We want our own free-standing 32U cabinet for 19-inch servers and network gear, with mesh doors front and rear. It goes to installers who fit out small server rooms, about 2,000 a year, and the factory cost should stay under €450. It's for dry indoor rooms. The body has to be 600 wide by 800 deep to line up with existing rows, with nothing more than 10 mm proud of that when the keys are out. Overhead cable trays limit the height to 1,850 mm. Equipment mounting follows IEC 60297, all 32 units usable, and the front and rear mounting faces must set anywhere from 450 to 620 mm apart.

It stands loaded with 1,000 kg, but only has to roll when empty. It must carry away 1.2 kW of heat with no more than 15 K air temperature rise, even if one moving part of the cooling fails. Cooling should run only when needed, and the temperature should be readable with the doors shut. Anything electrical plugs into a C13 outlet on the customer's 230 V rack power strip. Touchable metal has to be earthed and the shut cabinet should meet IP20.

Two people carry it upstairs in pieces and put it together with hand tools, so no piece over 25 kg and 110 kg in total. They mustn't have to wire any mains. Doors need to open at least 180 degrees, the sides should come off with nothing but a key, and all four sides must lock. Cables come in from the floor and from above.

---

**What the brief asks of the structure**

I design for 1,200 kg, to leave a margin on the 1,000 kg. With a nominal 91 kg for the cabinet itself, four bearing feet take (1,200 + 91) / 4 = 323 kg each. If one foot hangs free, a diagonal pair carries everything, 646 kg or 6.3 kN a corner, and the steelwork must bear that. For the castor bars, brackets and uprights this isn't shown, and has to be worked out before release. I add a sideways push of 250 N at the top.

**Getting a 1,000 kg rack up the stairs**

1. *Two welded frames, bolted to a base and a cover.* Each frame weighs about 13 kg and the welded base about 18 kg. A carcass welded in one would be 13 + 13 + 18 = 44 kg, against the limit of 25. Four loose posts would be lighter still, but would leave the installer eight corners to square up.

2. *One upright for all four corners.* It is 2 mm S235, 118 x 30, with a rebate for the side panel and a lip for the rails' supports. Its holes repeat about mid height, so turning it end for end makes the opposite hand. This costs eight unused nuts a cabinet, but needs only one set of rolls and one piercing pattern, which serves the cost aim. At 8,000 a year with five bends each, roll forming replaces 40,000 brake strokes.

3. *Cross members with flanges turned outward.* These 3 mm channels are 25 high. Turned inward, the flanges would leave 1,440 - 50 = 1,390 mm, and 32 units need 32 x 44.45 = 1,422.4. Turned outward, into slots in base and cover, they leave 1,434.

4. *Feet for the load, castors for moving.* Two 100 x 6 bars under the base carry both. Levelling feet rated 500 kg stand at the corners, 11 mm from the nearest leg of the brackets that bring the load down. Each foot's nut sits under the bar, so the load presses it on and its weld only locates it. The 75 mm castors then carry only the empty cabinet.

**Mounting faces that move, but not under weight**

5. *Six depth beams carry four rails.* Each beam is a 60 x 15 channel in 2 mm S235 with slots 6.8 high. The weight bears on the rail bolts' 6.4 mm square necks across the slot, so friction only has to hold the rails front to rear. Fixed rows of holes would give steps instead of free setting. Each rail travels 150 mm, so the faces stand 390 to 690 apart.

6. *Beam stress.* With the load spread evenly, twelve clamp points take 1,200 x 9.81 / 12 = 981 N each. With the rails slid fully in, the lever to the end bolts is 184 mm: 181 N·m on 2,660 mm³ is 68 MPa in the beam's span. The stepped ends are worse. I estimate 155 MPa there, against a yield of 235. At 1.5 times the rating that becomes 233, which leaves nothing for uneven loads, so the ends must be recalculated, and stiffened if they need it, ahead of the load test.

**Heat out without losing rack space**

7. *Fans in the cover.* The flow needed is 1,200 / (1.2 x 1,005 x 15) = 0.066 m³/s, or 239 m³/h. I expect about 115 m³/h from a 120 mm fan once installed. Two give 230, which is short; three give 345, which also covers the 1.5 kW I rate the cabinet at, to leave a margin (299 m³/h). So there are four, and one may fail. A fan shelf would take at least one of the 32 units. The height limit has room to spare, so the fans hang under the roof in a 90 mm cover.

8. *A closed mains box.* The fan tray's four walls reach the roof. They stop warm air from circulating back round the fans and enclose all single mains cores. A bought thermostat with a display sits in the cover's front. The maker wires and tests the unit, and for the mains the installer only plugs in its cord.

**Doors and sides inside the 600 x 800 outline**

9. *Mesh of 8 mm holes at 9.5 pitch.* It is 64% open and keeps webs of 1.5 mm in 1.2 mm sheet. The holes are well under the 12.5 mm of IP20.

10. *Pivot pins inside the door's corner,* 8 mm from its edge and face. External hinges stand out into the 10 mm allowance, which I wanted to avoid, but a tight row needs them. The lower pin is fixed and the upper one sprung, so a door is hung by hand. Two 25 x 15 tubes stiffen each leaf.

11. *Side panels on two tabs and two sprung latches,* with a cam lock above. Screws would need a tool. The earth lead pulls off its tab.

12. *Thin skins.* Panels are 1 mm and doors 1.2 mm. Both in 2 mm would add about 20 kg and take the total past 110 kg.

**Making 2,000 a year**

- Base, cover, tray, doors, panels and rails: DC01 sheet, turret punched and folded. The volume doesn't pay for large dies. Holes stay clear of the bends.
- Cross members: punched and folded, with the holes beside the bend drilled afterwards.
- Beams (12,000 a year), corner brackets and pin guides (8,000 each): stamped.
- Latch housings and sliders: moulded in ABS and acetal, with draft and no side cores.
- Castor bars and door tubes: sawn from stock. Door pins: the lower turned, the upper bent from wire, both zinc plated. Springs: coiled from stainless wire.
- Steelwork is powder coated after welding, with threads, studs and earth tabs masked.
- Bought: castors, feet, fans, thermostat, inlet, cord, locks, swing handle, cable brush, nuts and bolts.

**Order of assembly**

1. Weld bars, brackets, nuts and studs to the base; clinch the nuts into the uprights, then weld the frames; coat.
2. Fit castors and feet.
3. Bolt the frames to the base, then the beams from inside, then the rails with their earth leads.
4. At the maker, wire the fan unit, hang it in the cover and test it.
5. Bolt on the cover and clip its cord and earth lead down the rear uprights, then connect the lead to the base.
6. Stand each door on its lower pin, release the upper one and connect its earth lead.
7. Connect the panels' earth leads, stand the panels in the base and tip them in.
8. Lower the feet until the wheels are unloaded, lock them, then load the rack.

**Check against the brief**

- Body 600 x 800, at most 10 mm proud: met. The front handle stands out 8.3 mm, the side louvres 4, a castor turned sideways about 6. The outside hinges called for below will stand out 5 mm plus half their barrel, which may thus be 10 thick at most.
- Height 1,850: met, 1,677 on wheels and 1,682 on the feet, over the cable brush's rim.
- 32 units: met, 1,434 mm clear.
- IEC 60297: met as drawn, with units of 44.45 mm, holes 465.1 apart and 450.85 clear between the rails.
- Mounting faces 450 to 620 apart: met, 390 to 690.
- 1,000 kg standing: the structure is to be tested at 1.5 times its rating. The feet are within rating only when all four bear. With one hanging free, two carry 546 kg each on a 500 kg rating: missed. The feet must be set before loading. Feet rated at least 650 kg each must replace them, to carry the 646 kg worked out above. The model below has neither these feet nor the four changes named further down, and its release waits for all five.
- Rolls empty: met, about 98 / 4 = 25 kg on castors rated 350. It must not be rolled or tilted loaded.
- 1.2 kW at 15 K with one fan failed: met on estimated fan flow, to be tested, since some air leaks back through the stopped fan and some enters by the cover's own vents, bypassing the equipment. At most 345 - 239 = 106 m³/h may be lost so. One relay in the thermostat switches all four fans, so if that fails open the target is missed. A bimetal switch in the fan tray, wired across the relay and set a little hotter, but within the 15 K, must then start the fans.
- Cooling on demand and a readable temperature: met by the thermostat.
- C13 outlet, no mains wiring on site: met, by a moulded cord with a C14 plug.
- Earthing: every door, panel and rail has its own lead, frames and beams are bonded through their serrated bolts, and the building's earth goes on the base's main stud; resistance to be tested.
- IP20: mesh holes are 8 mm and vent slots 6 wide; to be tested with the 12.5 mm ball and the jointed test finger. A floor opening with its blank knocked out has no brush and passes the ball: missed when cables enter from below. Brushes must be supplied for the floor openings too, and the knock-outs sized to seat them. The ball test must include the brushes, whose bristles may give way.
- Heaviest piece 25 kg: met, the base at about 22 kg with its running gear.
- Hand tools: met, site joints are bolts and nuts up to M12.
- Total 110 kg: met, 91 kg nominal and about 98 kg as the pieces add up.
- Doors 180 degrees: met standing alone, about 213. Missed in a tight row: the pivot lies 11 mm from the side and 8 behind the face, so the leaf meets a square-cornered neighbour at about 108 and another of these cabinets at about 124. Outside hinges must replace the pins, their axis 5 mm in front of the face: folded back, the leaf then clears a flush neighbour by 2 x 5 = 10 mm, enough for the 8.3 mm handles with the keys out. The hinge pins must be captive while a door is shut, or it could be taken off locked.
- Sides off with only a key, all four sides lockable: met, each has a key lock, and the panels' latches and earth leads are freed by hand.
- Cables from floor and above: met, through openings of at least 324 x 60 in the floor, 314 x 50 clear with their brushes in, and a brush with 314 x 50 clear in the roof.
- €450: not costed. A costing with the five changes in it must come first. The single upright, plain steel, punching without large dies and bought locks and castors serve it.

Weak spots I accept, all but the first and third:

- An open door stops on the upright about 16 mm from its pivot, so 50 N at its edge becomes about 1.8 kN there. Nothing shows yet that door and pivots hold this. The outside hinges need a stop farther from their axis, with its load worked out.
- I estimate 4 to 6.5 mm of sway under the 250 N push.
- An unlatched side panel falls outward unless it is held. A strap near its top, unhooked by hand, must catch it after a few degrees.
- Removing the fan tray needs the top two units empty.

design.py (build123d, millimetres) builds the pieces and their assembly, and ends with product, the parts list, where each made piece names the folder of its shop programs. Its other words: bodies: what moves as one, the first standing still; joins: how the copies of a body hold; joints: a tree, each at 0 in the pose drawn; stops: copies that meet at the end of a range; rolls: how it runs on the floor; springs: their two ends; cables: drawn only; order: each copy with the way it comes from, and how far; show: about six seconds of the product at work; along: threaded on before the wire is fixed; carries: the load of its use; yearly: how many are made in a year; spec: the ratings, loads, sizes and flows of such a product. Part 1 of 2:

FILE: design.py
"""Free-standing 32U rack cabinet with mesh doors. The rear door faces -y, the front door +y."""
import math

from build123d import *
from build123d.topology import SkipClean


# Carcass
WIDTH, DEPTH = 600, 800
BASE_H, FRAME_H, TOP_H = 40, 1440, 90
BASE_T, FRAME_T, CROSS_T, TOP_T, RAIL_T, DOOR_T, PANEL_T, TRAY_T = 2, 2, 3, 1.2, 2, 1.2, 1, 1
SIDE_LIP, END_LIP = 35, 20  # return lips of base and cover
LIP_BACK = 50  # an end lip stops this far, plus the wall's height, from the sides: room for the brake
SEAM = 0.3  # gap at folded corners, which stay unwelded
VENT_W, VENT_PITCH, END_VENTS, SIDE_VENTS, BASE_VENT_L, TOP_VENT_L = 6, 15, 32, 34, 24, 30
ENTRY_L, ENTRY_W, ENTRY_Y = 324, 60, -325  # cable entries, in line through roof, cross members and base
BLANK_YS, SLIT, BLANK_TAB = (ENTRY_Y, -180, -90, 0, 90, 180), 3, 2  # blanks in the base, rocked out about a tab at each end
MESH_D, MESH_PITCH, MESH_STEP = 8, 9.5, 8.25  # staggered holes, 64% open
ROOF_MESH, DOOR_MESH = (32, 32), (160, 44)  # rows, and holes in a row

# Running gear
CASTOR_X, CASTOR_Y, CASTOR_H, WHEEL_D, WHEEL_W, TRAIL = 243, 290, 100, 75, 38, 22
CASTOR_PLATE, CASTOR_HOLES, CASTOR_T = (85, 100), (60, 80), 3  # hole pattern
AXLE_Z, PEDAL_AT = WHEEL_D / 2 - CASTOR_H, (TRAIL + 14, -19)
BAR_L, BAR_W, BAR_T, BAR_R = 770, 100, 6, 0.5  # radius of the rolled edges
FOOT_Y, FOOT_D, FOOT_LIFT = 366, 30, 60
FOOT_X, FOOT_M, FOOT_L, FOOT_PITCH, FOOT_NUT_H, FOOT_JACK, STEM_HOLE = 256, 12, 110, 1.75, 10, 5, 14  # a raised stem stands outside the 482.6 panel
PILOT_HOLE, PILOT_D, PILOT_H = 14.8, 14.7, 1.4  # hole and pilot collar of a DIN 929 M12 weld nut
BRACKET_L, BRACKET_W, BRACKET_H, BRACKET_X = 80, 82, BASE_H - 2 * BASE_T - 0.5, 255  # corner brackets; their welds close the gap to the floor
BASE_Z = CASTOR_H + BAR_T
FRAME_Z = BASE_Z + BASE_H
MID_Z, TOP_Z = FRAME_Z + FRAME_H / 2, FRAME_Z + FRAME_H
HEIGHT = TOP_Z + TOP_H

# Frames
FRAME_Y, FRAME_D, UPRIGHT_W, CROSS_H = 318, 118, 30, 25
CROSS_L, FLANGE_PLAY = 582, (1, 0.5)  # the cross members' flanges are turned outward, into slots of base and cover, clear of the first and last unit
UPRIGHT_LIP, UPRIGHT_RETURN, STOP_LIP = 38, 12, 12
BOLT_X, BOLT_Y, BOLT_PITCH, M8_HOLE, M6_HOLE, M4_HOLE = 283, 315, 28, 9, 6.6, 4.5
CATCH_PLAY = 1  # before each cam and latch nose, for the scatter of folded and bolted sheet
LIP_X, SHOULDER_W, TONGUE_W = WIDTH / 2 - UPRIGHT_W, (WIDTH - CROSS_L) / 2, FRAME_D - 4 * CROSS_T

# Rails to EIA-310: 9.5 squares at 6.35, 22.225 and 38.1 in each unit, 465.1 apart, 450.85 clear
U, UNITS, SQUARE, SQUARE_STEP, HOLE_SPAN, OPENING = 44.45, 32, 9.5, 15.875, 465.1, 450.85
RAIL_X, RAIL_Y, RAIL_D, RAIL_BOLT, RAIL_L = 255, 310, 45, 25, UNITS * U + 4
RAIL_W = RAIL_X - OPENING / 2
BEAM_UNITS = (-11, 2, 11)  # from mid height
BEAM_L, BEAM_H, BEAM_FOOT, BEAM_SLOT = 684, 60, 22, (170, 320)
BEAM_BOLT_Y, BEAM_BOLT_PITCH, BOLT_NECK, NECK_HOLE = 354, 30, 6.4, 6.8
CLINCH_HOLE, CLINCH_SHANK, CLINCH_D, CLINCH_H = 8.7, 0.9, 11, 4  # self-clinching nuts M6 behind the uprights' lips
BEAM_D = LIP_X - RAIL_X

# Doors and side panels
DOOR_W, DOOR_D, DOOR_GAP = 594, 18, 3
DOOR_H = FRAME_H - 2 * DOOR_GAP
STILE_W, STILE_H, STILE_T, STILE_L, BUFFER_PITCH = 25, 15, 1, 1429, 1000  # a tube down each border stiffens a door
STILE_YS = (DOOR_T + STILE_W / 2 - DOOR_W / 2, 225)  # in the fold at the lock, and beside the pivots
PIN_D, PIN_HOLE, PIN_IN, PIN_OUT = 5, 5.3, 8, 10  # pivots: from the door's edge and face, and length standing out
PIN_L, PIN_ARM, PIN_R, PIN_CHAMFER, CROSS_PIN_D = 64, 30, 10, 0.5, 2  # sprung pin
PIN_COLLAR, PIN_SHANK, PIN_GROOVE_Z, PIN_GROOVE, CLIP_PLAY, WASHER_D, WASHER_T = 2, 16, 13, (4, 0.75), 0.5, 10, 1  # fixed pin, grooved for a DIN 6799 clip
GUIDE_H, GUIDE_L, GUIDE_W, GUIDE_HOLE, GUIDE_REACH, PIN_TRAVEL = 28, 24, 14, 7.6, 5.5, 9
PIN_X, PIN_Y, GUIDE_Y = DOOR_W / 2 - PIN_IN, DEPTH / 2 - PIN_IN, DOOR_T + GUIDE_W / 2 - PIN_IN
PANEL_W, PANEL_H, PANEL_D = 514, 1435, 20
TAB_Y, TAB_W, TAB_L, TAB_SLOT = 140, 200, 9, 3  # the panel's tabs in the base
TAB_X = WIDTH / 2 - PANEL_D - 0.2 - TAB_SLOT / 2
LOUVRE_L, LOUVRE_W, LOUVRE_H, LOUVRE_Z, LOUVRE_PITCH, LOUVRES = 80, 10, 4, 383, (16, 120), (8, 3)
PANEL_Z = FRAME_Z + PANEL_H / 2

# Locks: hole 19.2 with flats 16.2 apart
LOCK_D, LOCK_FLAT, LOCK_PLAY, LOCK_HEAD, LOCK_HEAD_H, PLUG_D = 19, 16, 0.2, 23, 2.5, 13
LOCK_X, LOCK_Z, SIDE_LOCK_Z = 250, 968, 1548
DOOR_GRIP, DOOR_CAM, PANEL_GRIP, PANEL_CAM, CAM_SLOT = 32, 30, 25, 45, (56, 5)
CAM_SLOT_AT = LOCK_PLAY - CATCH_PLAY + CAM_SLOT[1] / 2  # behind the barrel's end
HANDLE_L, HANDLE_W, HANDLE_T, HANDLE_DROP, LEVER_AT = 140, 30, 5, 89, (6, 5.5)
KEY_W, KEY_T, KEY_IN, BOW_D, BOW_Z, EYE_D, EYE_Z, RING_R, RING_WIRE = 7.5, 2, 16, 22, 17, 5, 23, 10, 1.5

# Slide latches: x toward the panel's edge, z inward from its face
LATCH_Y, LATCH_Z, LATCH_CUT = 220, 1278, (40, 24.4)
LATCH_WALL, LATCH_BACK, LATCH_TAIL, LATCH_TRAVEL, LATCH_PLAY, DRAFT = 1.8, 13.5, -23, 7, 0.2, 1
NOSE_L, NOSE_W, NOSE_Z, NOSE_SLOT, SLIDER_W, DISH = 8, 14, 8.5, (16, 6), 19.5, (5, 18)  # nose
SHUT_OFF = 3  # draft of the walls with openings, in which the mould's halves shut on each other
NOSE_SLOT_Z = NOSE_Z - SEAM + NOSE_SLOT[1] / 2
KEEPER, KEEPER_Z = (NOSE_W + 4 * CATCH_PLAY, LATCH_BACK - NOSE_Z + 2 * CATCH_PLAY), (LATCH_BACK + NOSE_Z) / 2  # the nose's slot in the upright
SNAP_GAP = PANEL_T + 0.3  # between the housing's barbs and rims, with room for the powder
LATCH_SPRING = {"wire": 0.8, "outer": 9, "active_coils": 9, "free_length": 40, "fitted_length": DISH[0] - LATCH_WALL - LATCH_TAIL + LATCH_TRAVEL}
PIN_SPRING = {"wire": 0.7, "outer": 7, "active_coils": 16, "free_length": 46, "fitted_length": PIN_TRAVEL + GUIDE_H - DOOR_T}

# Fan unit: 120 fans with screws 105 apart, a C14 inlet. Tray and roof form a shut box, which ducts the air and holds all single cores
TRAY_L, TRAY_W, TRAY_FLANGE = 470, 396, 25
TRAY_H = 45
KEYHOLE_AT, KEYHOLE_D, KEYHOLE_W, TRAY_SLIDE = (190, TRAY_W / 2 + 14), 15.5, 9, 16  # it slides forward off four slackened nuts
FAN, FAN_H, FAN_HOLES, FAN_BORE, FAN_PITCH = 120, 38, 105, 115, 140
GRILLE_RINGS, GRILLE_SLOT, GRILLE_SPOKES, SPOKE_W = (36, 45, 54), 7, 6, 2.5
INLET_X, INLET_CUT = 172, (32, 27.5)
SOCKET_Y, SOCKET_CUT, SOCKET_MOUTH, SOCKET_D, PLUG_L = 150, (28, 16), (20, 9), 22, 22  # for the thermostat's plug
STAT_Z, STAT_CUT, STAT_D, FRONT_VENTS = 1646, (132, 40), 45, 10
STUD_H, LUG_T, LUG_L, EARTH_WASHER_T, CLIP_Z = 1, 0.8, 15, 1.6, 6  # earthing and wiring
EARTH_BASE, EARTH_DOOR, EARTH_PANEL, EARTH_RAIL_Z = (180, 228), (250, 260), (190, 230), MID_Z - 14 * U
TRAY_Z = HEIGHT - TOP_T - TRAY_H

UP = (Align.CENTER, Align.CENTER, Align.MIN)
DOWN = (Align.CENTER, Align.CENTER, Align.MAX)
BOTH = (1, -1)


def row(count, pitch):
    return [(k - (count - 1) / 2) * pitch for k in range(count)]


def mirrored(*points):
    return [(sx * x, sy * y) for x, y in points for sx in BOTH for sy in BOTH]


def staggered(rows, holes):
    return [(x, y + MESH_PITCH * (k % 2 - 0.5) / 2) for k, x in enumerate(row(rows, MESH_STEP)) for y in row(holes, MESH_PITCH)]


def place(origin, x=(1, 0, 0), z=(0, 0, 1)):
    return Plane(origin, x, z).location


# Hole patterns, each in its piece's coordinates. Base, cover and tray have x toward the front.
BOLT_YS = [BOLT_Y + y for y in row(2, BOLT_PITCH)]
FRAME_BOLTS = mirrored(*[(y, BOLT_X) for y in BOLT_YS])
PIVOTS = mirrored((PIN_Y, PIN_X))
BAR_BOLTS = mirrored(*[(CASTOR_Y + y, CASTOR_HOLES[1] / 2) for y in row(2, CASTOR_HOLES[0])])
BAR_FEET = [(x, CASTOR_X - FOOT_X) for x in row(2, 2 * FOOT_Y)]
BASE_CLEAR = [(x, y + s * CASTOR_X) for x, y in BAR_BOLTS for s in BOTH]
BASE_FEET = mirrored((FOOT_Y, FOOT_X))
FLANGE_SLOT = (2 * (CROSS_T + FLANGE_PLAY[1]), SIDE_LIP)  # open at the lips' edges
FLANGE_SLOTS = mirrored(*[(FRAME_Y + y, CROSS_L / 2 + FLANGE_PLAY[0] - SIDE_LIP / 2) for y in row(2, FRAME_D - 2 * CROSS_T)])
TAB_SLOTS = mirrored((TAB_Y, TAB_X))
CAM_SLOTS = [(0, s * (WIDTH / 2 - PANEL_GRIP - CAM_SLOT_AT)) for s in BOTH]
END_VENT_YS = row(END_VENTS, VENT_PITCH)
FRONT_VENT_YS = END_VENT_YS[:FRONT_VENTS] + END_VENT_YS[-FRONT_VENTS:]
BEAM_LEVELS = sorted({s * k * U for k in BEAM_UNITS for s in BOTH})  # both ways up, so one hand serves all corners
UPRIGHT_BOLTS = [(x + dx, BEAM_BOLT_Y - FRAME_Y) for x in BEAM_LEVELS for dx in row(2, BEAM_BOLT_PITCH)]
UPRIGHT_CAMS = [(s * (LOCK_Z - MID_Z), DEPTH / 2 - DOOR_GRIP - CAM_SLOT_AT - FRAME_Y) for s in BOTH]
CROSS_BOLTS = [(s * BOLT_X, y - FRAME_Y) for s in BOTH for y in BOLT_YS]
CROSS_FEET = [(s * FOOT_X, FOOT_Y - FRAME_Y) for s in BOTH]
CROSS_ENTRY = (0, -ENTRY_Y - FRAME_Y)
SQUARE_XS = [x + dx for x in row(UNITS, U) for dx in row(3, SQUARE_STEP)]
BEAM_HOLES = mirrored((BEAM_BOLT_Y, BEAM_BOLT_PITCH / 2))
FANS = mirrored((FAN_PITCH / 2, FAN_PITCH / 2))
FAN_SCREWS = [(x + dx, y + dy) for x, y in FANS for dx, dy in mirrored((FAN_HOLES / 2, FAN_HOLES / 2))]
GRILLE_ARCS = [(r, 360 / GRILLE_SPOKES - math.degrees((GRILLE_SLOT + SPOKE_W) / r)) for r in GRILLE_RINGS]  # radius and sweep of a slot's middle line
KEYHOLES = mirrored(KEYHOLE_AT)
REAR_LOCKS = [(LOCK_Z - MID_Z, -LOCK_X)]
FRONT_LOCKS = REAR_LOCKS + [(LOCK_Z - HANDLE_DROP - MID_Z, -LOCK_X)]
LOUVRE_AT = [(LOUVRE_Z - PANEL_Z + x, y) for x in row(LOUVRES[0], LOUVRE_PITCH[0]) for y in row(LOUVRES[1], LOUVRE_PITCH[1])]
BLANK_SLITS = [((SLIT, ENTRY_L + SLIT), [(x + s * ENTRY_W / 2, 0) for x in BLANK_YS for s in BOTH]),
               (((ENTRY_W + SLIT - BLANK_TAB) / 2, SLIT), [(x + dx, y) for x in BLANK_YS for dx, y in mirrored(((ENTRY_W + SLIT + BLANK_TAB) / 4, ENTRY_L / 2))])]

# Middle lines of the folded sections
FRAME_WALL, BEAM_WALL, PANEL_WALL = (FRAME_D - FRAME_T) / 2, (BEAM_L - RAIL_T) / 2, (PANEL_H - PANEL_T) / 2
LIP_END = FRAME_D / 2 - UPRIGHT_LIP + FRAME_T / 2
UPRIGHT_LINE = [(-FRAME_D / 2 - STOP_LIP, PANEL_D + FRAME_T / 2), (-FRAME_WALL, PANEL_D + FRAME_T / 2), (-FRAME_WALL, FRAME_T / 2), (FRAME_WALL, FRAME_T / 2),
                (FRAME_WALL, UPRIGHT_W - FRAME_T / 2), (LIP_END, UPRIGHT_W - FRAME_T / 2), (LIP_END, UPRIGHT_W - UPRIGHT_RETURN)]
BEAM_END = [(BEAM_WALL, RAIL_T / 2), (BEAM_WALL, BEAM_D - RAIL_T / 2), (BEAM_L / 2 + BEAM_FOOT, BEAM_D - RAIL_T / 2)]
BEAM_LINE = [(-x, z) for x, z in BEAM_END[::-1]] + BEAM_END
RAIL_LINE = [(-RAIL_D, RAIL_T / 2), (-RAIL_T / 2, RAIL_T / 2), (-RAIL_T / 2, RAIL_W)]
TAB_LINE = [(-PANEL_WALL, PANEL_D - PANEL_T), (-PANEL_WALL, PANEL_D + 1.5 * PANEL_T), (-PANEL_H / 2 - TAB_L, PANEL_D + 1.5 * PANEL_T)]


# Features of folded sheet
def folded(t, length, plane, *middle_line):
    """A folded strip, with an inside radius of one thickness."""
    with BuildPart() as strip:
        with BuildSketch(plane):
            with BuildLine():
                FilletPolyline(*middle_line, radius=1.5 * t)
            trace(line_width=t)
        extrude(amount=length / 2, both=True)
    return strip.part


def rim(t, span, high, lip=0):
    """Middle line of a channel, with or without return lips."""
    u = span / 2 - t / 2
    half = [(u, t / 2), (u, high - t / 2), (span / 2 - lip, high - t / 2)] if lip else [(u, t / 2), (u, high)]
    return [(-u, z) for u, z in half[::-1]] + half


def pan(t, length, width, high, side_lip=0, end_lip=0):
    """A tray on z = 0, long in x, whose end walls close the corners. A negative lip turns outward."""
    lip_end = width / 2 - high - LIP_BACK
    with BuildPart() as ends:
        add(folded(t, width - 4 * t, Plane.XZ, *rim(t, length, high, end_lip)))
        if end_lip:
            with Locations((0, lip_end + width / 2, high - 3 * t), (0, -lip_end - width / 2, high - 3 * t)):
                Box(2 * length, width, high, align=UP, mode=Mode.SUBTRACT)
        ear = width / 2 - lip_end - 2 * t if end_lip else width / 2
        with Locations(*[(x, y, 2 * t) for x, y in mirrored((length / 2 - t / 2, width / 2 - ear / 2))]):
            Box(t, ear, high - 2 * t, align=UP)
    with BuildPart() as tray:
        add(folded(t, length - 2 * t - 2 * SEAM, Plane.YZ, *rim(t, width, high, side_lip)))
        with GridLocations(length, 0, 2, 1):
            Box(4 * t, 2 * width, 4 * t, mode=Mode.SUBTRACT)  # corner reliefs
        add(ends.part)
    return tray.part


def lock_hole(play=LOCK_PLAY):
    with BuildSketch() as hole:
        Circle((LOCK_D + play) / 2)
        Rectangle(LOCK_FLAT + play, 2 * LOCK_D, mode=Mode.INTERSECT)
    return hole.sketch


def perforated(blank, t, rows, holes):
    """Puts a staggered field of holes in the middle of a sheet on z = 0, a quarter of a row at a time."""
    length = holes * MESH_PITCH / 4
    wires = [Pos(0, y) * Wire.make_circle(MESH_D / 2) for y in row(holes // 4, MESH_PITCH)]
    strip = Solid.extrude(Face(Wire.make_rect(MESH_STEP, length), wires), (0, 0, t))
    with BuildPart() as border:
        add(blank)
        with Locations(*staggered(rows, 1)):
            Box(MESH_STEP, holes * MESH_PITCH, 4 * t, mode=Mode.SUBTRACT)
    with SkipClean():
        return border.part.fuse(*[Pos(x, y + dy) * strip for x, y in staggered(rows, 1) for dy in row(4, length)], glue=True)


def vent(length):
    with BuildPart() as slot:
        with BuildSketch(Plane.YZ):
            SlotOverall(length, VENT_W, rotation=90)
        extrude(amount=2 * BASE_T, both=True)
    return slot.part


def vent_places(high, front):
    """Along the four walls of base or cover."""
    ends = [Pos(-DEPTH / 2, y, high / 2) for y in END_VENT_YS] + [Pos(DEPTH / 2, y, high / 2) for y in front]
    return ends + [Location((x, s * WIDTH / 2, high / 2), 90) for x in row(SIDE_VENTS, VENT_PITCH) for s in BOTH]


# Made pieces
def make_base():
    with BuildPart() as base:
        add(pan(BASE_T, DEPTH, WIDTH, BASE_H, SIDE_LIP, END_LIP))
        with BuildSketch():  # floor
            with Locations(*BASE_CLEAR):
                Circle(M8_HOLE / 2)
            with Locations(*BASE_FEET):
                Circle(STEM_HOLE / 2)
            for size, places in BLANK_SLITS:
                with Locations(*places):
                    Rectangle(*size)
        extrude(amount=BASE_T, mode=Mode.SUBTRACT)
        with BuildSketch(Plane.XY.offset(BASE_H)):  # lips
            with Locations(*FRAME_BOLTS):
                Circle(M8_HOLE / 2)
            with Locations(*PIVOTS):
                Circle(PIN_HOLE / 2)
            with Locations(*FLANGE_SLOTS):
                Rectangle(*FLANGE_SLOT)
            with Locations(*TAB_SLOTS):
                Rectangle(TAB_W + 1, TAB_SLOT)
        extrude(amount=-BASE_T, mode=Mode.SUBTRACT)
        with Locations(*vent_places(BASE_H, END_VENT_YS)):
            add(vent(BASE_VENT_L), mode=Mode.SUBTRACT)
    return base.part


def make_castor_bar():
    with BuildPart() as bar:
        Box(BAR_L, BAR_W, BAR_T, align=UP)
        fillet(bar.edges().filter_by(Axis.X), BAR_R)
        with Locations(*BAR_BOLTS):
            Hole(M8_HOLE / 2)
        with Locations(*BAR_FEET):
            Hole(PILOT_HOLE / 2)
    return bar.part


def make_corner_bracket():
    """Lies web up between the base's floor and its lip."""
    with BuildPart() as bracket:
        add(folded(BASE_T, BRACKET_L, Plane.YZ, *rim(BASE_T, BRACKET_W, BRACKET_H)))
        with Locations((BOLT_X - BRACKET_X, 0)), GridLocations(0, BOLT_PITCH, 1, 2):
            Hole(M8_HOLE / 2)
    return bracket.part


def make_upright():
    """x along its height, y toward the door, z inward from the cabinet's side."""
    t = FRAME_T
    with BuildPart() as upright:
        add(folded(t, FRAME_H, Plane.YZ, *UPRIGHT_LINE))
        with Locations((0, 0, SHOULDER_W)), GridLocations(FRAME_H, 0, 2, 1):
            Box(2 * CROSS_T, 2 * FRAME_D, UPRIGHT_W, align=UP, mode=Mode.SUBTRACT)  # seats for the cross members
        with BuildSketch(Plane.XY.offset(UPRIGHT_W)):
            with Locations(*UPRIGHT_BOLTS):
                Circle(CLINCH_HOLE / 2)
            with Locations(*UPRIGHT_CAMS):
                Rectangle(*CAM_SLOT)
        extrude(amount=-t, mode=Mode.SUBTRACT)
        with BuildSketch(Plane.XZ.offset(FRAME_D / 2)):  # slots for the latches
            with Locations(*[(s * (LATCH_Z - MID_Z), KEEPER_Z) for s in BOTH]):
                Rectangle(*KEEPER)
        extrude(amount=-t, mode=Mode.SUBTRACT)
    return upright.part


def make_cross_member():
    """x across the cabinet, y toward the door, z into base or cover. It runs on under the uprights, and its tongues close their ends."""
    t = CROSS_T
    with BuildPart() as member:
        add(folded(t, CROSS_L, Plane.YZ, *rim(t, FRAME_D, CROSS_H)))
        Box(WIDTH - 2 * FRAME_T, TONGUE_W, t, align=UP)
        with Locations(CROSS_ENTRY):
            Box(ENTRY_L, ENTRY_W, 4 * t, mode=Mode.SUBTRACT)
        for places, d in ((CROSS_BOLTS, M8_HOLE), (CROSS_FEET, STEM_HOLE)):
            with Locations(*places):
                Hole(d / 2)
    return member.part


def make_beam():
    """The rails lie on its web; its stepped ends lie on the uprights."""
    t = RAIL_T
    with BuildPart() as beam:
        add(folded(t, BEAM_L - 4 * t, Plane.YZ, *rim(t, BEAM_H, BEAM_D)))
        add(folded(t, BEAM_H - 4 * t, Plane.XZ, *BEAM_LINE))
        with BuildSketch():
            with Locations(*BEAM_HOLES):
                Circle(M6_HOLE / 2)
            with GridLocations(sum(BEAM_SLOT), 0, 2, 1):
                Rectangle(BEAM_SLOT[1] - BEAM_SLOT[0] + BOLT_NECK, NECK_HOLE)
        extrude(amount=BEAM_D, mode=Mode.SUBTRACT)
    return beam.part

def make_rail():
    """x along its height; the 19-inch face lies on y = 0, the web on z = 0."""
    t = RAIL_T
    with BuildPart() as rail:
        add(folded(t, RAIL_L, Plane.YZ, *RAIL_LINE))
        with Locations(*[(x, -RAIL_BOLT) for x in BEAM_LEVELS]):
            Box(NECK_HOLE, NECK_HOLE, 4 * t, mode=Mode.SUBTRACT)  # for the bolts' square necks
        with Locations(*[(x, -RAIL_BOLT) for x in row(UNITS, U)], *[(x, 0, RAIL_X - HOLE_SPAN / 2) for x in SQUARE_XS]):
            Box(SQUARE, SQUARE, SQUARE, mode=Mode.SUBTRACT)
    return rail.part


def make_top_cover():
    """Lies on its roof."""
    with BuildPart() as cover:
        add(pan(TOP_T, DEPTH, WIDTH, TOP_H, SIDE_LIP, END_LIP))
        with Locations((ENTRY_Y, 0)):
            Box(ENTRY_W, ENTRY_L, 4 * TOP_T, mode=Mode.SUBTRACT)
        with Locations((DEPTH / 2, 0, HEIGHT - STAT_Z)):
            Box(4 * TOP_T, *STAT_CUT, mode=Mode.SUBTRACT)
        with BuildSketch(Plane.XY.offset(TOP_H)):  # lips
            with Locations(*FRAME_BOLTS):
                Circle(M8_HOLE / 2)
            with Locations(*PIVOTS):
                Circle(PIN_HOLE / 2)
            with Locations(*FLANGE_SLOTS):
                Rectangle(*FLANGE_SLOT)
            with Locations(*CAM_SLOTS):
                Rectangle(*CAM_SLOT)
        extrude(amount=-TOP_T, mode=Mode.SUBTRACT)
        with Locations(*vent_places(TOP_H, FRONT_VENT_YS)):
            add(vent(TOP_VENT_L), mode=Mode.SUBTRACT)
    return perforated(cover.part, TOP_T, *ROOF_MESH)


def make_fan_tray():
    t = TRAY_T
    with BuildSketch() as grille:
        for r, sweep in GRILLE_ARCS:
            with PolarLocations(0, GRILLE_SPOKES):
                SlotArc(Edge.make_circle(r, start_angle=0, end_angle=sweep), GRILLE_SLOT, rotation=-sweep / 2)
    with BuildPart() as tray:
        add(pan(t, TRAY_L, TRAY_W, TRAY_H, -TRAY_FLANGE))
        with Locations((-TRAY_L / 2, -INLET_X, TRAY_H / 2)):
            Box(2 * t, *INLET_CUT, mode=Mode.SUBTRACT)
        with Locations((SOCKET_Y, TRAY_W / 2, TRAY_H / 2)):
            Box(SOCKET_CUT[0], 2 * t, SOCKET_CUT[1], mode=Mode.SUBTRACT)
        with BuildSketch():
            with Locations(*FAN_SCREWS):
                Circle(M4_HOLE / 2)
            with Locations(*FANS):
                add(grille.sketch)
            with Locations(*KEYHOLES):
                SlotCenterPoint((-TRAY_SLIDE / 2, 0), (0, 0), KEYHOLE_W)
                with Locations((-TRAY_SLIDE, 0)):
                    Circle(KEYHOLE_D / 2)
        extrude(amount=TRAY_H, mode=Mode.SUBTRACT)
    return tray.part


def door(locks):
    """x upward, y toward the pivots, z inward from the face."""
    with BuildPart() as leaf:
        add(pan(DOOR_T, DOOR_H, DOOR_W, DOOR_D))
        with BuildSketch(), Locations(*locks):
            add(lock_hole())
        extrude(amount=DOOR_T, mode=Mode.SUBTRACT)
        with Locations(Location((0, PIN_X, PIN_IN), (0, 90, 0))):
            Hole(PIN_HOLE / 2)
    return perforated(leaf.part, DOOR_T, *DOOR_MESH)


def make_rear_door():
    return door(REAR_LOCKS)


def make_front_door():
    return door(FRONT_LOCKS)


def make_door_stile():
    with BuildPart() as stile:
        with BuildSketch(Plane.YZ):
            RectangleRounded(STILE_W, STILE_H, 2 * STILE_T)
            RectangleRounded(STILE_W - 2 * STILE_T, STILE_H - 2 * STILE_T, STILE_T, mode=Mode.SUBTRACT)
        extrude(amount=STILE_L / 2, both=True)
    return stile.part


def make_side_panel():
    """x upward, z inward from the face."""
    t = PANEL_T
    with BuildPart() as hood:  # a louvre, open downward
        with BuildSketch(Plane.XZ):
            Polygon((-LOUVRE_W / 2, 0), (-LOUVRE_W / 2, -LOUVRE_H), (LOUVRE_W / 2, 0), align=None)
        extrude(amount=LOUVRE_L / 2, both=True)
        with BuildSketch(Plane.YZ):
            Trapezoid(LOUVRE_L, LOUVRE_H, 45, rotation=180, align=(Align.CENTER, Align.MIN))
        extrude(amount=LOUVRE_W, both=True, mode=Mode.INTERSECT)
    with BuildPart() as panel:
        add(pan(t, PANEL_H, PANEL_W, PANEL_D))
        with GridLocations(0, 2 * TAB_Y, 1, 2):
            add(folded(t, TAB_W, Plane.XZ, *TAB_LINE))
        with Locations(*LOUVRE_AT):
            add(hood.part)
            with Locations((0, 0, t)):
                add(hood.part, mode=Mode.SUBTRACT)
        with BuildSketch():
            with Locations((SIDE_LOCK_Z - PANEL_Z, 0)):
                add(lock_hole())
            with Locations((LATCH_Z - PANEL_Z, 0)), GridLocations(0, 2 * LATCH_Y, 1, 2):
                Rectangle(*LATCH_CUT, rotation=90)
        extrude(amount=t, mode=Mode.SUBTRACT)
        with Locations((LATCH_Z - PANEL_Z, 0, NOSE_SLOT_Z)):
            Box(NOSE_SLOT[0], 2 * PANEL_W, NOSE_SLOT[1], mode=Mode.SUBTRACT)
    return panel.part


def make_pin_guide():
    """A channel whose lower leg steadies a pivot. At the top of a door the spring passes its upper leg (+x) and seats on the lower."""
    with BuildPart() as guide:
        add(folded(DOOR_T, GUIDE_W, Plane.XZ, *rim(DOOR_T, GUIDE_H, GUIDE_L)))
        for s, d in ((1, GUIDE_HOLE), (-1, PIN_HOLE)):
            with Locations(Location((s * GUIDE_H / 2, GUIDE_Y, GUIDE_L - GUIDE_REACH), (0, 90, 0))):
                Cylinder(d / 2, 4 * DOOR_T, mode=Mode.SUBTRACT)
    return guide.part


CROSS_PIN_AT = PIN_OUT + DOOR_T + CROSS_PIN_D / 2  # from the sprung pin's tip


def make_sprung_pin():
    """Its tip lies at the origin; a finger pulls the arm down."""
    with BuildPart() as pin:
        with BuildLine():
            FilletPolyline((0, 0, 0), (0, 0, -PIN_L), (-PIN_ARM, 0, -PIN_L), radius=PIN_R)
        with BuildSketch():
            Circle(PIN_D / 2)
        sweep()
        chamfer(pin.edges().filter_by(GeomType.CIRCLE).filter_by(lambda e: e.is_closed and (e.arc_center.Z > -0.1 or e.arc_center.X < 0.1 - PIN_ARM)), PIN_CHAMFER)
        with Locations(Location((0, 0, -CROSS_PIN_AT), (0, 90, 0))):
            Cylinder(CROSS_PIN_D / 2, 2 * PIN_D, mode=Mode.SUBTRACT)
    return pin.part


def make_fixed_pin():
    """The door stands on its collar at z = 0; the shank above passes the door's flange and the guide."""
    with BuildPart() as pin:
        Cylinder(PIN_D / 2, PIN_SHANK, align=UP)
        Cylinder(PIN_D / 2, PIN_COLLAR + PIN_OUT, align=DOWN)
        chamfer(pin.edges().filter_by(GeomType.CIRCLE), PIN_CHAMFER)
        with Locations((0, 0, PIN_GROOVE_Z)):
            Cylinder(PIN_D, PIN_GROOVE[1], align=UP, mode=Mode.SUBTRACT)
            Cylinder(PIN_GROOVE[0] / 2, PIN_GROOVE[1], align=UP)
        Cylinder(WASHER_D / 2, PIN_COLLAR, align=DOWN)
    return pin.part


def block(x0, x1, width, z0, z1, lean=DRAFT):
    """A block with draft: it has these sizes at z0 and narrows toward z1."""
    with BuildPart() as b:
        with BuildSketch(Plane.XY.offset(z0)), Locations(((x0 + x1) / 2, 0)):
            Rectangle(x1 - x0, width)
        extrude(amount=abs(z1 - z0), dir=(0, 0, z1 - z0), taper=lean)
    return b.part


def pocket(x0, x1, width, z0, z1):
    """The room of a core pin: open at z0, its other edges rounded to a quarter of the wall."""
    shape = block(x0, x1, width, z0, z1)
    return shape.fillet(LATCH_WALL / 4, [e for e in shape.edges() if abs(e.center().Z - z0) > 0.1])


def latch_housing_outside():
    return block(LATCH_TAIL - LATCH_TRAVEL - LATCH_WALL - LATCH_PLAY, LATCH_CUT[0] / 2 + 4, LATCH_CUT[1] - 2 * LATCH_PLAY, 0, LATCH_BACK + LATCH_PLAY + LATCH_WALL, SHUT_OFF)


def make_latch_housing():
    """A tub behind the panel; two hooks snap through the cut-out."""
    floor, v = LATCH_BACK + LATCH_PLAY, LATCH_CUT[1] / 2 - LATCH_PLAY
    with BuildPart() as housing:
        add(latch_housing_outside())
        add(pocket(LATCH_TAIL - LATCH_TRAVEL - LATCH_PLAY, LATCH_CUT[0], 2 * (v - LATCH_WALL), 0, floor), mode=Mode.SUBTRACT)
        with GridLocations(2 * (LATCH_CUT[0] - LATCH_PLAY), 0, 2, 1):
            Box(LATCH_CUT[0], 4 * v, 2 * SNAP_GAP, mode=Mode.SUBTRACT)  # these rims lie behind the skin
        for x in (-8, 6):
            add(pocket(x, x + 2, 4 * v, 0, floor), mode=Mode.SUBTRACT)  # slits that free the hooks
        with BuildSketch(Plane.YZ):
            Polygon((v - LATCH_WALL, 0), (v - LATCH_WALL + 0.1, -1.6), (v - 0.2, -1.6), (v + 0.8, -0.5), (v + 0.8, 0), align=None)
            mirror(about=Plane.YZ)
        extrude(amount=6, both=True)
        with BuildSketch(Plane.YZ):  # the hooks are relieved, and so bend in beside the slider
            Polygon((v - LATCH_WALL - 0.3, floor - 1), (v - LATCH_WALL - 0.3, -2), (v - LATCH_WALL + 0.6, -2), align=None)
            mirror(about=Plane.YZ)
        extrude(amount=7, both=True, mode=Mode.SUBTRACT)
    return housing.part


SHOULDER = PANEL_W / 2 - PANEL_T - LATCH_Y  # the slider stops on the panel's flange
NOSE_TIP = SHOULDER + NOSE_L
NOSE_RAMP = [(NOSE_TIP + 0.5 - (LATCH_BACK - NOSE_Z), LATCH_BACK), (NOSE_TIP + 0.5, NOSE_Z)]  # 45 degrees


def latch_slider_outside():
    face = PANEL_T + LATCH_PLAY
    with BuildPart() as slider:
        add(block(LATCH_TAIL, SHOULDER, SLIDER_W, LATCH_BACK, face))
        add(block(LATCH_TAIL, NOSE_TIP, 2 * SLIDER_W, LATCH_BACK, face, SHUT_OFF), mode=Mode.INTERSECT)  # the tail, where the spring's channel opens
        chamfer(slider.edges().group_by(Axis.Z)[0].sort_by(Axis.X)[-1], 1)
        chamfer(slider.faces().sort_by(Axis.X)[0].edges().sort_by(Axis.Z)[1:3], LATCH_WALL / 3)
        add(block(DISH[1], NOSE_TIP, NOSE_W, LATCH_BACK, NOSE_Z))
        add(pocket(*DISH, SLIDER_W - 2 * LATCH_WALL - 0.4, face, LATCH_BACK - LATCH_WALL), mode=Mode.SUBTRACT)  # finger dish
    return slider.part


def make_latch_slider():
    w, roof = LATCH_WALL, PANEL_T + LATCH_PLAY + LATCH_WALL
    channel = LATCH_SPRING["outer"] + 0.8
    with BuildPart() as slider:
        add(latch_slider_outside())
        chamfer(slider.faces().sort_by(Axis.X)[0].edges().sort_by(Axis.Z)[-1], LATCH_WALL / 3)
        add(pocket(LATCH_TAIL - w, DISH[0] - w + LATCH_PLAY, channel, LATCH_BACK, roof), mode=Mode.SUBTRACT)  # for the spring
        with GridLocations(0, channel + 4.4, 1, 2):
            add(pocket(LATCH_TAIL + w, DISH[0] - w, 2, LATCH_BACK, roof), mode=Mode.SUBTRACT)
        add(pocket(DISH[1] + w, SHOULDER - w, SLIDER_W - 2 * w, LATCH_BACK, roof), mode=Mode.SUBTRACT)
        add(block(SHOULDER, NOSE_TIP + w, NOSE_W - 2 * w, LATCH_BACK, NOSE_Z + w), mode=Mode.SUBTRACT)
        with BuildSketch(Plane.XZ):  # ramp that rides over the upright
            Polygon(*NOSE_RAMP, (NOSE_RAMP[1][0], LATCH_BACK), align=None)
        extrude(amount=NOSE_W, both=True, mode=Mode.SUBTRACT)
    return slider.part


def ring(bore, d, high):
    with BuildPart() as r:
        Cylinder(d / 2, high, align=UP)
        Hole(bore / 2)
    return r.part


def spring(s):
    return ring(s["outer"] - 2 * s["wire"], s["outer"], s["fitted_length"])


def make_latch_spring():
    return spring(LATCH_SPRING)


def make_pin_spring():
    return spring(PIN_SPRING)


# Bought pieces
def hexagon(d, flats, high, flange=0, shank=0):
    """A nut, or with a shank a bolt."""
    with BuildPart() as part:
        with BuildSketch():
            RegularPolygon(flats / 2, 6, major_radius=False)
        extrude(amount=high)
        if flange:
            Cylinder(flange / 2, 1.2, align=UP)
        if shank:
            Cylinder(d / 2, shank, align=DOWN)
        else:
            Hole(d / 2)
    return part.part


def pan_screw(d, length, head_h):
    with BuildPart() as screw:
        Cylinder(d, head_h, align=UP)
        fillet(screw.edges().sort_by(Axis.Z)[-1], head_h / 2)
        with Locations((0, 0, head_h)), PolarLocations(0, 2, angular_range=180):
            Box(d, d / 5, head_h, mode=Mode.SUBTRACT)
        Cylinder(d / 2, length, align=DOWN)
    return screw.part


def make_carriage_bolt():
    with BuildPart() as bolt:
        Cylinder(7.1, 3.6, align=UP)
        fillet(bolt.edges().sort_by(Axis.Z)[-1], 3)
        Box(BOLT_NECK, BOLT_NECK, 3, align=DOWN)
        Cylinder(3, 12, align=DOWN)
    return bolt.part


def make_clinch_nut():
    """Its body stands on z = 0; its shank lies in the sheet."""
    with BuildPart() as nut:
        Cylinder(CLINCH_D / 2, CLINCH_H, align=UP)
        Cylinder(CLINCH_HOLE / 2, CLINCH_SHANK, align=DOWN)
        Hole(3)
    return nut.part


def make_foot_nut():
    """Its body stands on z = 0; its collar lies in the castor bar."""
    with BuildPart() as nut:
        add(hexagon(FOOT_M, 19, FOOT_NUT_H))
        Cylinder(PILOT_D / 2, PILOT_H, align=DOWN)
        Hole(FOOT_M / 2)
    return nut.part


def make_castor_plate():
    with BuildPart() as plate:
        with BuildSketch():
            RectangleRounded(*CASTOR_PLATE, 7)
            with GridLocations(*CASTOR_HOLES, 2, 2):
                Circle(M8_HOLE / 2, mode=Mode.SUBTRACT)
        extrude(amount=-CASTOR_T)
        Cylinder(26, 7, align=DOWN)  # upper race
        Cylinder(5, 15.2, align=DOWN)  # king pin
        with Locations((0, 0, -15.2)):
            Cylinder(8, 2, align=DOWN)
    return plate.part


def make_castor_fork():
    """The wheel trails at +x."""
    inside = WHEEL_W + 4
    with BuildPart() as fork:
        with BuildSketch(Plane.XZ):
            with Locations((TRAIL, AXLE_Z)):
                Circle(11)
            with Locations(PEDAL_AT, (-20, -18)):
                Circle(6)
            make_hull()
        extrude(amount=inside / 2 + CASTOR_T, both=True)
        with Locations((0, 0, -15), (2 * TRAIL + 26, 0, 0)):
            Box(4 * TRAIL, inside, CASTOR_H, align=DOWN, mode=Mode.SUBTRACT)
        with Locations((0, 0, -7)):
            Cone(28, 26, 8, align=DOWN)  # lower race
        Cylinder(5.1, 16, align=DOWN, mode=Mode.SUBTRACT)
        with Locations(Location((TRAIL, 0, AXLE_Z), (90, 0, 0))):
            Cylinder(4, inside + 2)
        with Locations(Location((PEDAL_AT[0], 0, PEDAL_AT[1]), (90, 0, 0))):
            Cylinder(2.5, inside + 2 * CASTOR_T + 2)
        with BuildSketch(*[Plane((TRAIL, s * (inside / 2 + CASTOR_T), AXLE_Z), (1, 0, 0), (0, s, 0)) for s in BOTH]):
            RegularPolygon(6.5, 6, major_radius=False)  # the axle's head and nut
        extrude(amount=5)
    return fork.part


def make_castor_wheel():
    with BuildPart() as wheel:
        Cylinder(WHEEL_D / 2, WHEEL_W)
        fillet(wheel.edges().filter_by(GeomType.CIRCLE), 4)
        with Locations((0, 0, WHEEL_W / 2), (0, 0, -WHEEL_W / 2)):
            Cylinder(WHEEL_D / 2 - 9, 4, mode=Mode.SUBTRACT)
        Cylinder(10, WHEEL_W + 3.6)
        Hole(4.1)
    return wheel.part


def make_castor_pedal():
    with BuildPart() as pedal:
        with BuildSketch(Plane.XZ):
            Circle(4)
            with Locations((21, -2)):
                Circle(3)
            make_hull()
            Circle(2.6, mode=Mode.SUBTRACT)
        extrude(amount=WHEEL_W / 2 + 1.6, both=True)
    return pedal.part


def make_foot():
    r = FOOT_M / 2
    with BuildPart() as foot:
        with BuildSketch(Plane.XZ):
            Polygon((0, 0), (FOOT_D / 2, 0), (FOOT_D / 2, 4), (r, 15), (r, FOOT_L - 1), (r - 1, FOOT_L), (0, FOOT_L), align=None)
        revolve(axis=Axis.Z)
        with Locations((0, 0, 12)):
            add(hexagon(FOOT_M, 17, 6))
    return foot.part


def make_e_clip():
    with BuildPart() as clip:
        add(ring(PIN_GROOVE[0], 9, 0.7))
        with Locations((5, 0)):
            Box(10, 3.4, 2, mode=Mode.SUBTRACT)
    return clip.part


GRIP = 0.04  # by which a sprung contact is closer than its tab
FAN_TAB, FAN_TABS, FAN_PLUG = (2.8, 16, 0.5), [(x, FAN / 2, FAN_H / 2) for x in row(2, 8)], (18, 16, 9)


def make_fan_frame():
    """The inlet lies on z = 0, the motor's struts at the top."""
    with BuildPart() as frame:
        with BuildSketch(Plane.XY, Plane.XY.offset(FAN_H - 5)):
            RectangleRounded(FAN, FAN, 6)
        extrude(amount=5)
        Cylinder(FAN / 2 - 0.2, FAN_H, align=UP)
        with Locations(*FAN_TABS):
            Box(*FAN_TAB)
        Hole(FAN_BORE / 2)
        with Locations((0, 0, FAN_H)):
            Cylinder(32, 5, align=DOWN)
            with PolarLocations(45, 3):
                Box(28, 5, 5, align=DOWN)
        with GridLocations(FAN_HOLES, FAN_HOLES, 2, 2):
            Hole(2.15)
    return frame.part


def make_fan_rotor():
    with BuildPart() as rotor:
        with Locations((0, 0, 17)), PolarLocations(42, 5):
            Box(30, 38, 1.5, rotation=(40, 0, 0))
        Cylinder(FAN_BORE / 2 - 1.5, 2 * FAN_H, mode=Mode.INTERSECT)
        with Locations((0, 0, 1.5)):
            Cylinder(32, FAN_H - 6.9, align=UP)
    return rotor.part


def make_fan_plug():
    """Lies in the fan's coordinates; the cores loop through it along x."""
    with BuildPart() as plug:
        with Locations((0, (FAN + FAN_PLUG[1]) / 2, FAN_H / 2)):
            Box(*FAN_PLUG)
        with Locations(*FAN_TABS):
            Box(*FAN_TAB[:2], FAN_TAB[2] - GRIP, mode=Mode.SUBTRACT)
    return plug.part


def snap_in(cut, t, depth, flange_t):
    """A body that snaps into a cut-out: flange above z = 0, two barbs behind the sheet and its powder."""
    u, t = cut[1] / 2, t + 0.2
    with BuildPart() as body:
        with BuildSketch():
            RectangleRounded(cut[0] + 4, cut[1] + 3.5, 2)
        extrude(amount=flange_t)
        Box(cut[0] - 0.4, cut[1] - 0.4, depth, align=DOWN)
        with BuildSketch(Plane.YZ):
            Polygon((u - 0.2, -t), (u - 0.2, -t - 6), (u + 0.6, -t), align=None)
            mirror(about=Plane.YZ)
        extrude(amount=cut[0] / 6, both=True)
    return body.part


INLET_PINS = [(-3, 7), (-3, -7), (-7, 0)]  # live, neutral, earth
INLET_D, BLADE, RECEPTACLE_L, CONNECTOR = 24, (6.3, 0.8, 8), 21, (42, 0, 20)  # the cord leaves its connector here


def make_inlet():
    with BuildPart() as inlet:
        add(snap_in(INLET_CUT, TRAY_T, INLET_D, 3))
        with BuildSketch(Plane.XY.offset(3)):
            Polygon((3.3, -12.3), (3.3, 12.3), (-8.3, 12.3), (-13.3, 7.3), (-13.3, -7.3), (-8.3, -12.3), align=None)
        extrude(amount=-19.5, mode=Mode.SUBTRACT)
        for (x, y), length in zip(INLET_PINS, (15, 15, 18)):
            with Locations((x, y, -16.5)):
                Box(4, 2, length, align=UP)
            with Locations((x, y, -INLET_D)):
                Box(*BLADE, align=DOWN)
        with BuildSketch(Plane.XY.offset(3)), Locations((10.2, 0)):  # fuse drawer
            Rectangle(8, 24)
            Rectangle(7, 23, mode=Mode.SUBTRACT)
        extrude(amount=-1.5, mode=Mode.SUBTRACT)
    return inlet.part

def make_cord_connector():
    """An angled C13 to IEC 60320, boss 23 x 15.8 x 18, in the inlet's coordinates."""
    with BuildPart() as connector:
        with BuildSketch(Plane.XY.offset(3)):
            Polygon((2.9, -11.5), (2.9, 11.5), (-8, 11.5), (-12.9, 6.6), (-12.9, -6.6), (-8, -11.5), align=None)
            with Locations(*INLET_PINS):
                Rectangle(4, 2 - GRIP, mode=Mode.SUBTRACT)
        extrude(amount=-18)
        with BuildSketch(Plane.XY.offset(3)), Locations((-2, 0)):
            RectangleRounded(32, 26, 5)
        extrude(amount=28)
        with Locations(Location(CONNECTOR, (0, 90, 0))):
            Cone(8, 5, 30, align=DOWN)
    return connector.part


def make_cord_plug():
    """Lies on z = 0; its cord leaves at the origin's end, toward -x."""
    with BuildPart() as plug:
        with BuildSketch(Plane.YZ), Locations((0, 11)):
            RectangleRounded(30, 22, 4)
        extrude(amount=55)
        with BuildSketch(Plane.YZ.offset(55)), Locations((0, 11)):  # shroud and pins
            RectangleRounded(24.3, 16.3, 3)
            with Locations(*[(y, -x - 5) for x, y in INLET_PINS]):
                Rectangle(2, 4, mode=Mode.SUBTRACT)
        extrude(amount=-18, mode=Mode.SUBTRACT)
    return plug.part


def make_receptacle():
    with BuildPart() as receptacle:
        Box(9, 4.5, RECEPTACLE_L, align=DOWN)
        Box(BLADE[0], BLADE[1] - GRIP, BLADE[2], align=DOWN, mode=Mode.SUBTRACT)
    return receptacle.part


TAB_RISE = 4


def make_earth_tab():
    """Its foot lies on z = 0; its blade points to +x."""
    with BuildPart() as tab:
        with BuildSketch(Plane.XZ):
            t, low, high = BLADE[1], TAB_RISE - BLADE[1] / 2, TAB_RISE + BLADE[1] / 2
            Polygon((-12, 0), (-1, 0), (-1, low), (BLADE[2], low), (BLADE[2], high), (-1 - t, high), (-1 - t, t), (-12, t), align=None)
        extrude(amount=BLADE[0] / 2, both=True)
    return tab.part


SOCKET_PINS, STAT_LEADS = row(4, 5), (40, -40)  # live and neutral out, neutral and switched live back; mains lead and probe lead


def make_socket():
    with BuildPart() as socket:
        add(snap_in(SOCKET_CUT, TRAY_T, SOCKET_D, 2))
        with Locations((0, 0, 2)):
            Box(*SOCKET_MOUTH, 15, align=DOWN, mode=Mode.SUBTRACT)
        Box(SOCKET_MOUTH[0] / 2, SOCKET_MOUTH[1] + 2, 8, align=DOWN, mode=Mode.SUBTRACT)  # for the plug's latches
    return socket.part


def make_thermostat():
    with BuildPart() as case:
        add(snap_in(STAT_CUT, TOP_T, STAT_D, 2))
        with Locations((0, 6, 2)):
            Box(90, 22, 2, mode=Mode.SUBTRACT)  # window
        with Locations((0, -13, 2)), GridLocations(20, 0, 4, 1):
            Cylinder(3.5, 1.2)  # keys
        with Locations(*[(x, 0, -STAT_D) for x in STAT_LEADS]):
            Cone(4.5, 6, 8, align=DOWN)  # cord grips
    return case.part


def make_brush():
    with BuildPart() as brush:
        add(snap_in((ENTRY_L, ENTRY_W), TOP_T, 9, 1))
        with Locations((0, 0, -2)):
            Box(ENTRY_L - 10, ENTRY_W - 10, 4, align=UP, mode=Mode.SUBTRACT)
        Box(ENTRY_L - 10, 1, 20, mode=Mode.SUBTRACT)
    return brush.part


def make_stud(flange_d, flange_h):
    with BuildPart() as stud:
        Cylinder(flange_d / 2, flange_h, align=UP)
        Cylinder(3, 12, align=UP)
    return stud.part


def make_lug():
    with BuildPart() as lug:
        with BuildSketch():
            Circle(6)
            Rectangle(11, 3.4, align=(Align.MIN, Align.CENTER))
            Circle(3.2, mode=Mode.SUBTRACT)
        extrude(amount=LUG_T)
        with Locations(Location((10, 0, 2), (0, 90, 0))):
            add(ring(2.4, 4, LUG_L - 10))
    return lug.part


def make_clip():
    """The wires run along x."""
    with BuildPart() as clip:
        Box(19, 12, 1.5, align=UP)
        with Locations(Location((-4, 0, CLIP_Z), (0, 90, 0))):
            add(ring(7, 10, 8))
    return clip.part


def make_buffer():
    return Cone(8, 6, DEPTH / 2 - FRAME_Y - FRAME_D / 2 - DOOR_T - STILE_H, align=UP)


def barrel(length):
    """Locks have x to the right, y up and z out of the door."""
    with BuildPart() as body:
        with BuildSketch():
            add(lock_hole(0), rotation=90)
        extrude(amount=-length)
    return body.part


def make_lock_barrel(grip):
    with BuildPart() as body:
        Cylinder(LOCK_HEAD / 2, LOCK_HEAD_H, align=UP)
        chamfer(body.edges().sort_by(Axis.Z)[-1], 1)
        add(barrel(grip))
        Hole(PLUG_D / 2 + 0.05)
    return body.part


def spindle(face, grip):
    with BuildPart() as plug:
        with Locations((0, 0, face)):
            Cylinder(PLUG_D / 2, face + grip + 0.2, align=DOWN)
        with Locations((0, 0, -grip - 0.2)):
            Box(7, 7, 1, align=DOWN)  # drives the cam
    return plug.part


def make_lock_plug(face, grip):
    with BuildPart() as plug:
        add(spindle(face, grip))
        with Locations((0, 0, face)):
            Box(KEY_W + 0.2, KEY_T + 0.2, KEY_IN, align=DOWN, mode=Mode.SUBTRACT)
    return plug.part


def make_cam(length):
    with BuildPart() as cam:
        with BuildSketch():
            Circle(8)
            RectangleRounded(length, 16, 5, align=(Align.MIN, Align.CENTER))
        extrude(amount=-2)
        Cylinder(5.5, 4, align=DOWN)  # its screw
        Box(7, 7, 1, align=DOWN, mode=Mode.SUBTRACT)
    return cam.part


def make_handle_housing():
    with BuildPart() as housing:
        with BuildSketch(), Locations((0, -HANDLE_DROP / 2)):
            RectangleRounded(HANDLE_W, HANDLE_L, 8)
        extrude(amount=HANDLE_T)
        chamfer(housing.edges().group_by(Axis.Z)[-1], 1)
        with BuildSketch(Plane.XY.offset(HANDLE_T)):  # dish
            Circle(13.5)
            Rectangle(22, HANDLE_DROP - 10, align=(Align.CENTER, Align.MAX))
        extrude(amount=-HANDLE_T / 2, mode=Mode.SUBTRACT)
        add(barrel(DOOR_GRIP))
        with Locations((0, -HANDLE_DROP)):
            add(barrel(PANEL_GRIP))
        with Locations((0, 0), (0, -HANDLE_DROP)):
            Hole(PLUG_D / 2 + 0.05)
    return housing.part


def make_handle_hub():
    with BuildPart() as hub:
        add(spindle(HANDLE_T / 2, DOOR_GRIP))
        with Locations((0, 2, HANDLE_T / 2)):
            Box(8, 12, 5.5, align=UP)
        with Locations(Location((0, *LEVER_AT), (0, 90, 0))):
            Cylinder(1.5, 20)
    return hub.part


def make_handle_lever():
    """Its pivot lies on the x axis."""
    with BuildPart() as lever:
        with BuildSketch(Plane.YZ):
            with Locations((-36, 0)):
                SlotCenterToCenter(72, 5.6)
            Circle(1.6, mode=Mode.SUBTRACT)
        extrude(amount=10, both=True)
        Box(8.4, 22, 10, mode=Mode.SUBTRACT)
    return lever.part


def make_key():
    """Its shoulder lies on z = 0."""
    with BuildPart() as key:
        with BuildSketch(Plane.XZ):
            Rectangle(KEY_W, KEY_IN, align=(Align.CENTER, Align.MAX))
            Rectangle(KEY_W + 3, BOW_Z - 6, align=(Align.CENTER, Align.MIN))
            with Locations(*[(KEY_W / 2 + 0.4, -z) for z in (5, 8, 11, 14)]):
                RegularPolygon(1.5, 4, mode=Mode.SUBTRACT)
        extrude(amount=KEY_T / 2, both=True)
    return key.part


def make_key_head():
    with BuildPart() as head:
        with BuildSketch(Plane.XZ):
            with Locations((0, BOW_Z)):
                RectangleRounded(BOW_D, BOW_D, 8)
            with Locations((0, EYE_Z)):
                Circle(EYE_D / 2, mode=Mode.SUBTRACT)
        extrude(amount=2, both=True)
        add(make_key(), mode=Mode.SUBTRACT)
    return head.part


# Places. Doors: rear, front. Sides: +x, -x. Corners: rear +x, rear -x, front +x, front -x.
CORNERS = [(sx, sy) for sy in (-1, 1) for sx in BOTH]
HALF_TURNS = [Rot(0, 0, 0), Rot(0, 0, 180)]
BASE = place((0, 0, BASE_Z), (0, 1, 0))
TOP = place((0, 0, HEIGHT), (0, 1, 0), (0, 0, -1))
TRAY = place((0, 0, TRAY_Z), (0, 1, 0))
UPRIGHTS = [place((sx * WIDTH / 2, sy * FRAME_Y, MID_Z), (0, 0, sx * sy), (-sx, 0, 0)) for sx, sy in CORNERS]
DOORS = [turn * place((0, -DEPTH / 2, MID_Z), (0, 0, 1), (0, 1, 0)) for turn in HALF_TURNS]
PANELS = [turn * place((WIDTH / 2, 0, PANEL_Z), (0, 0, 1), (-1, 0, 0)) for turn in HALF_TURNS]
PIVOT = [turn * Pos(PIN_X, -PIN_Y, 0) for turn in HALF_TURNS]
DOOR_Z, DOOR_TOP = FRAME_Z + DOOR_GAP, TOP_Z - DOOR_GAP
PIN_TIP = DOOR_TOP + PIN_OUT
SEAT_Z = PIN_TIP - CROSS_PIN_AT - CROSS_PIN_D / 2 - WASHER_T  # the spring presses here
CASTORS = [place((sx * CASTOR_X, sy * CASTOR_Y, CASTOR_H), (0, sy, 0)) for sx, sy in CORNERS]
FAN_AT = [TRAY * Location((x, y, TRAY_T), 0 if y > 0 else 180) for x, y in FANS]
INLET = place((INLET_X, -TRAY_L / 2, TRAY_Z + TRAY_H / 2), (1, 0, 0), (0, -1, 0))
SOCKET = place((-TRAY_W / 2, SOCKET_Y, TRAY_Z + TRAY_H / 2), (0, 1, 0), (-1, 0, 0))
CORD_PLUG = Location((200, -170, BASE_Z + BASE_T), 90)
STAT = place((0, DEPTH / 2, STAT_Z), (-1, 0, 0), (0, 1, 0))
LATCHES = [place((sx * WIDTH / 2, sy * LATCH_Y, LATCH_Z), (0, sy, 0), (-sx, 0, 0)) for sx, sy in CORNERS]
LATCH_SEAT = (LATCH_TAIL - LATCH_TRAVEL, 0, LATCH_BACK - LATCH_SPRING["outer"] / 2)
REAR_LOCK, HANDLE = [turn * place((-LOCK_X, -DEPTH / 2, LOCK_Z), (1, 0, 0), (0, -1, 0)) for turn in HALF_TURNS]
SIDE_LOCKS = [turn * place((WIDTH / 2, 0, SIDE_LOCK_Z), (0, 1, 0), (1, 0, 0)) for turn in HALF_TURNS]
LOCKS = [REAR_LOCK, HANDLE * Pos(0, -HANDLE_DROP), *SIDE_LOCKS]
KEYS = [lock * Pos(0, 0, face) for lock, face in zip(LOCKS, (LOCK_HEAD_H, HANDLE_T, LOCK_HEAD_H, LOCK_HEAD_H))]
EYE_PLAY = (EYE_D - RING_WIRE) / 2 - 0.2
RING = Pos(EYE_PLAY - RING_R, 0, EYE_Z)
SPARE = RING * Pos(0, -RING_R - EYE_PLAY, 0) * place((0, -EYE_Z, 0), (0, 0, 1), (0, 1, 0))
# Earth studs, each turned the way its lead leaves: the base's corners, main earth, doors, rails, tray (the inlet's own first), cover
STUDS = [place((sx * EARTH_BASE[0], sy * EARTH_BASE[1], BASE_Z + BASE_T), (sx, 0, 0)) for sx, sy in CORNERS] + [Location((-100, -240, BASE_Z + BASE_T), 180)]
STUDS += [turn * place((EARTH_DOOR[0], DOOR_T - DEPTH / 2, EARTH_DOOR[1]), (0, 0, -1), (0, 1, 0)) for turn in HALF_TURNS]
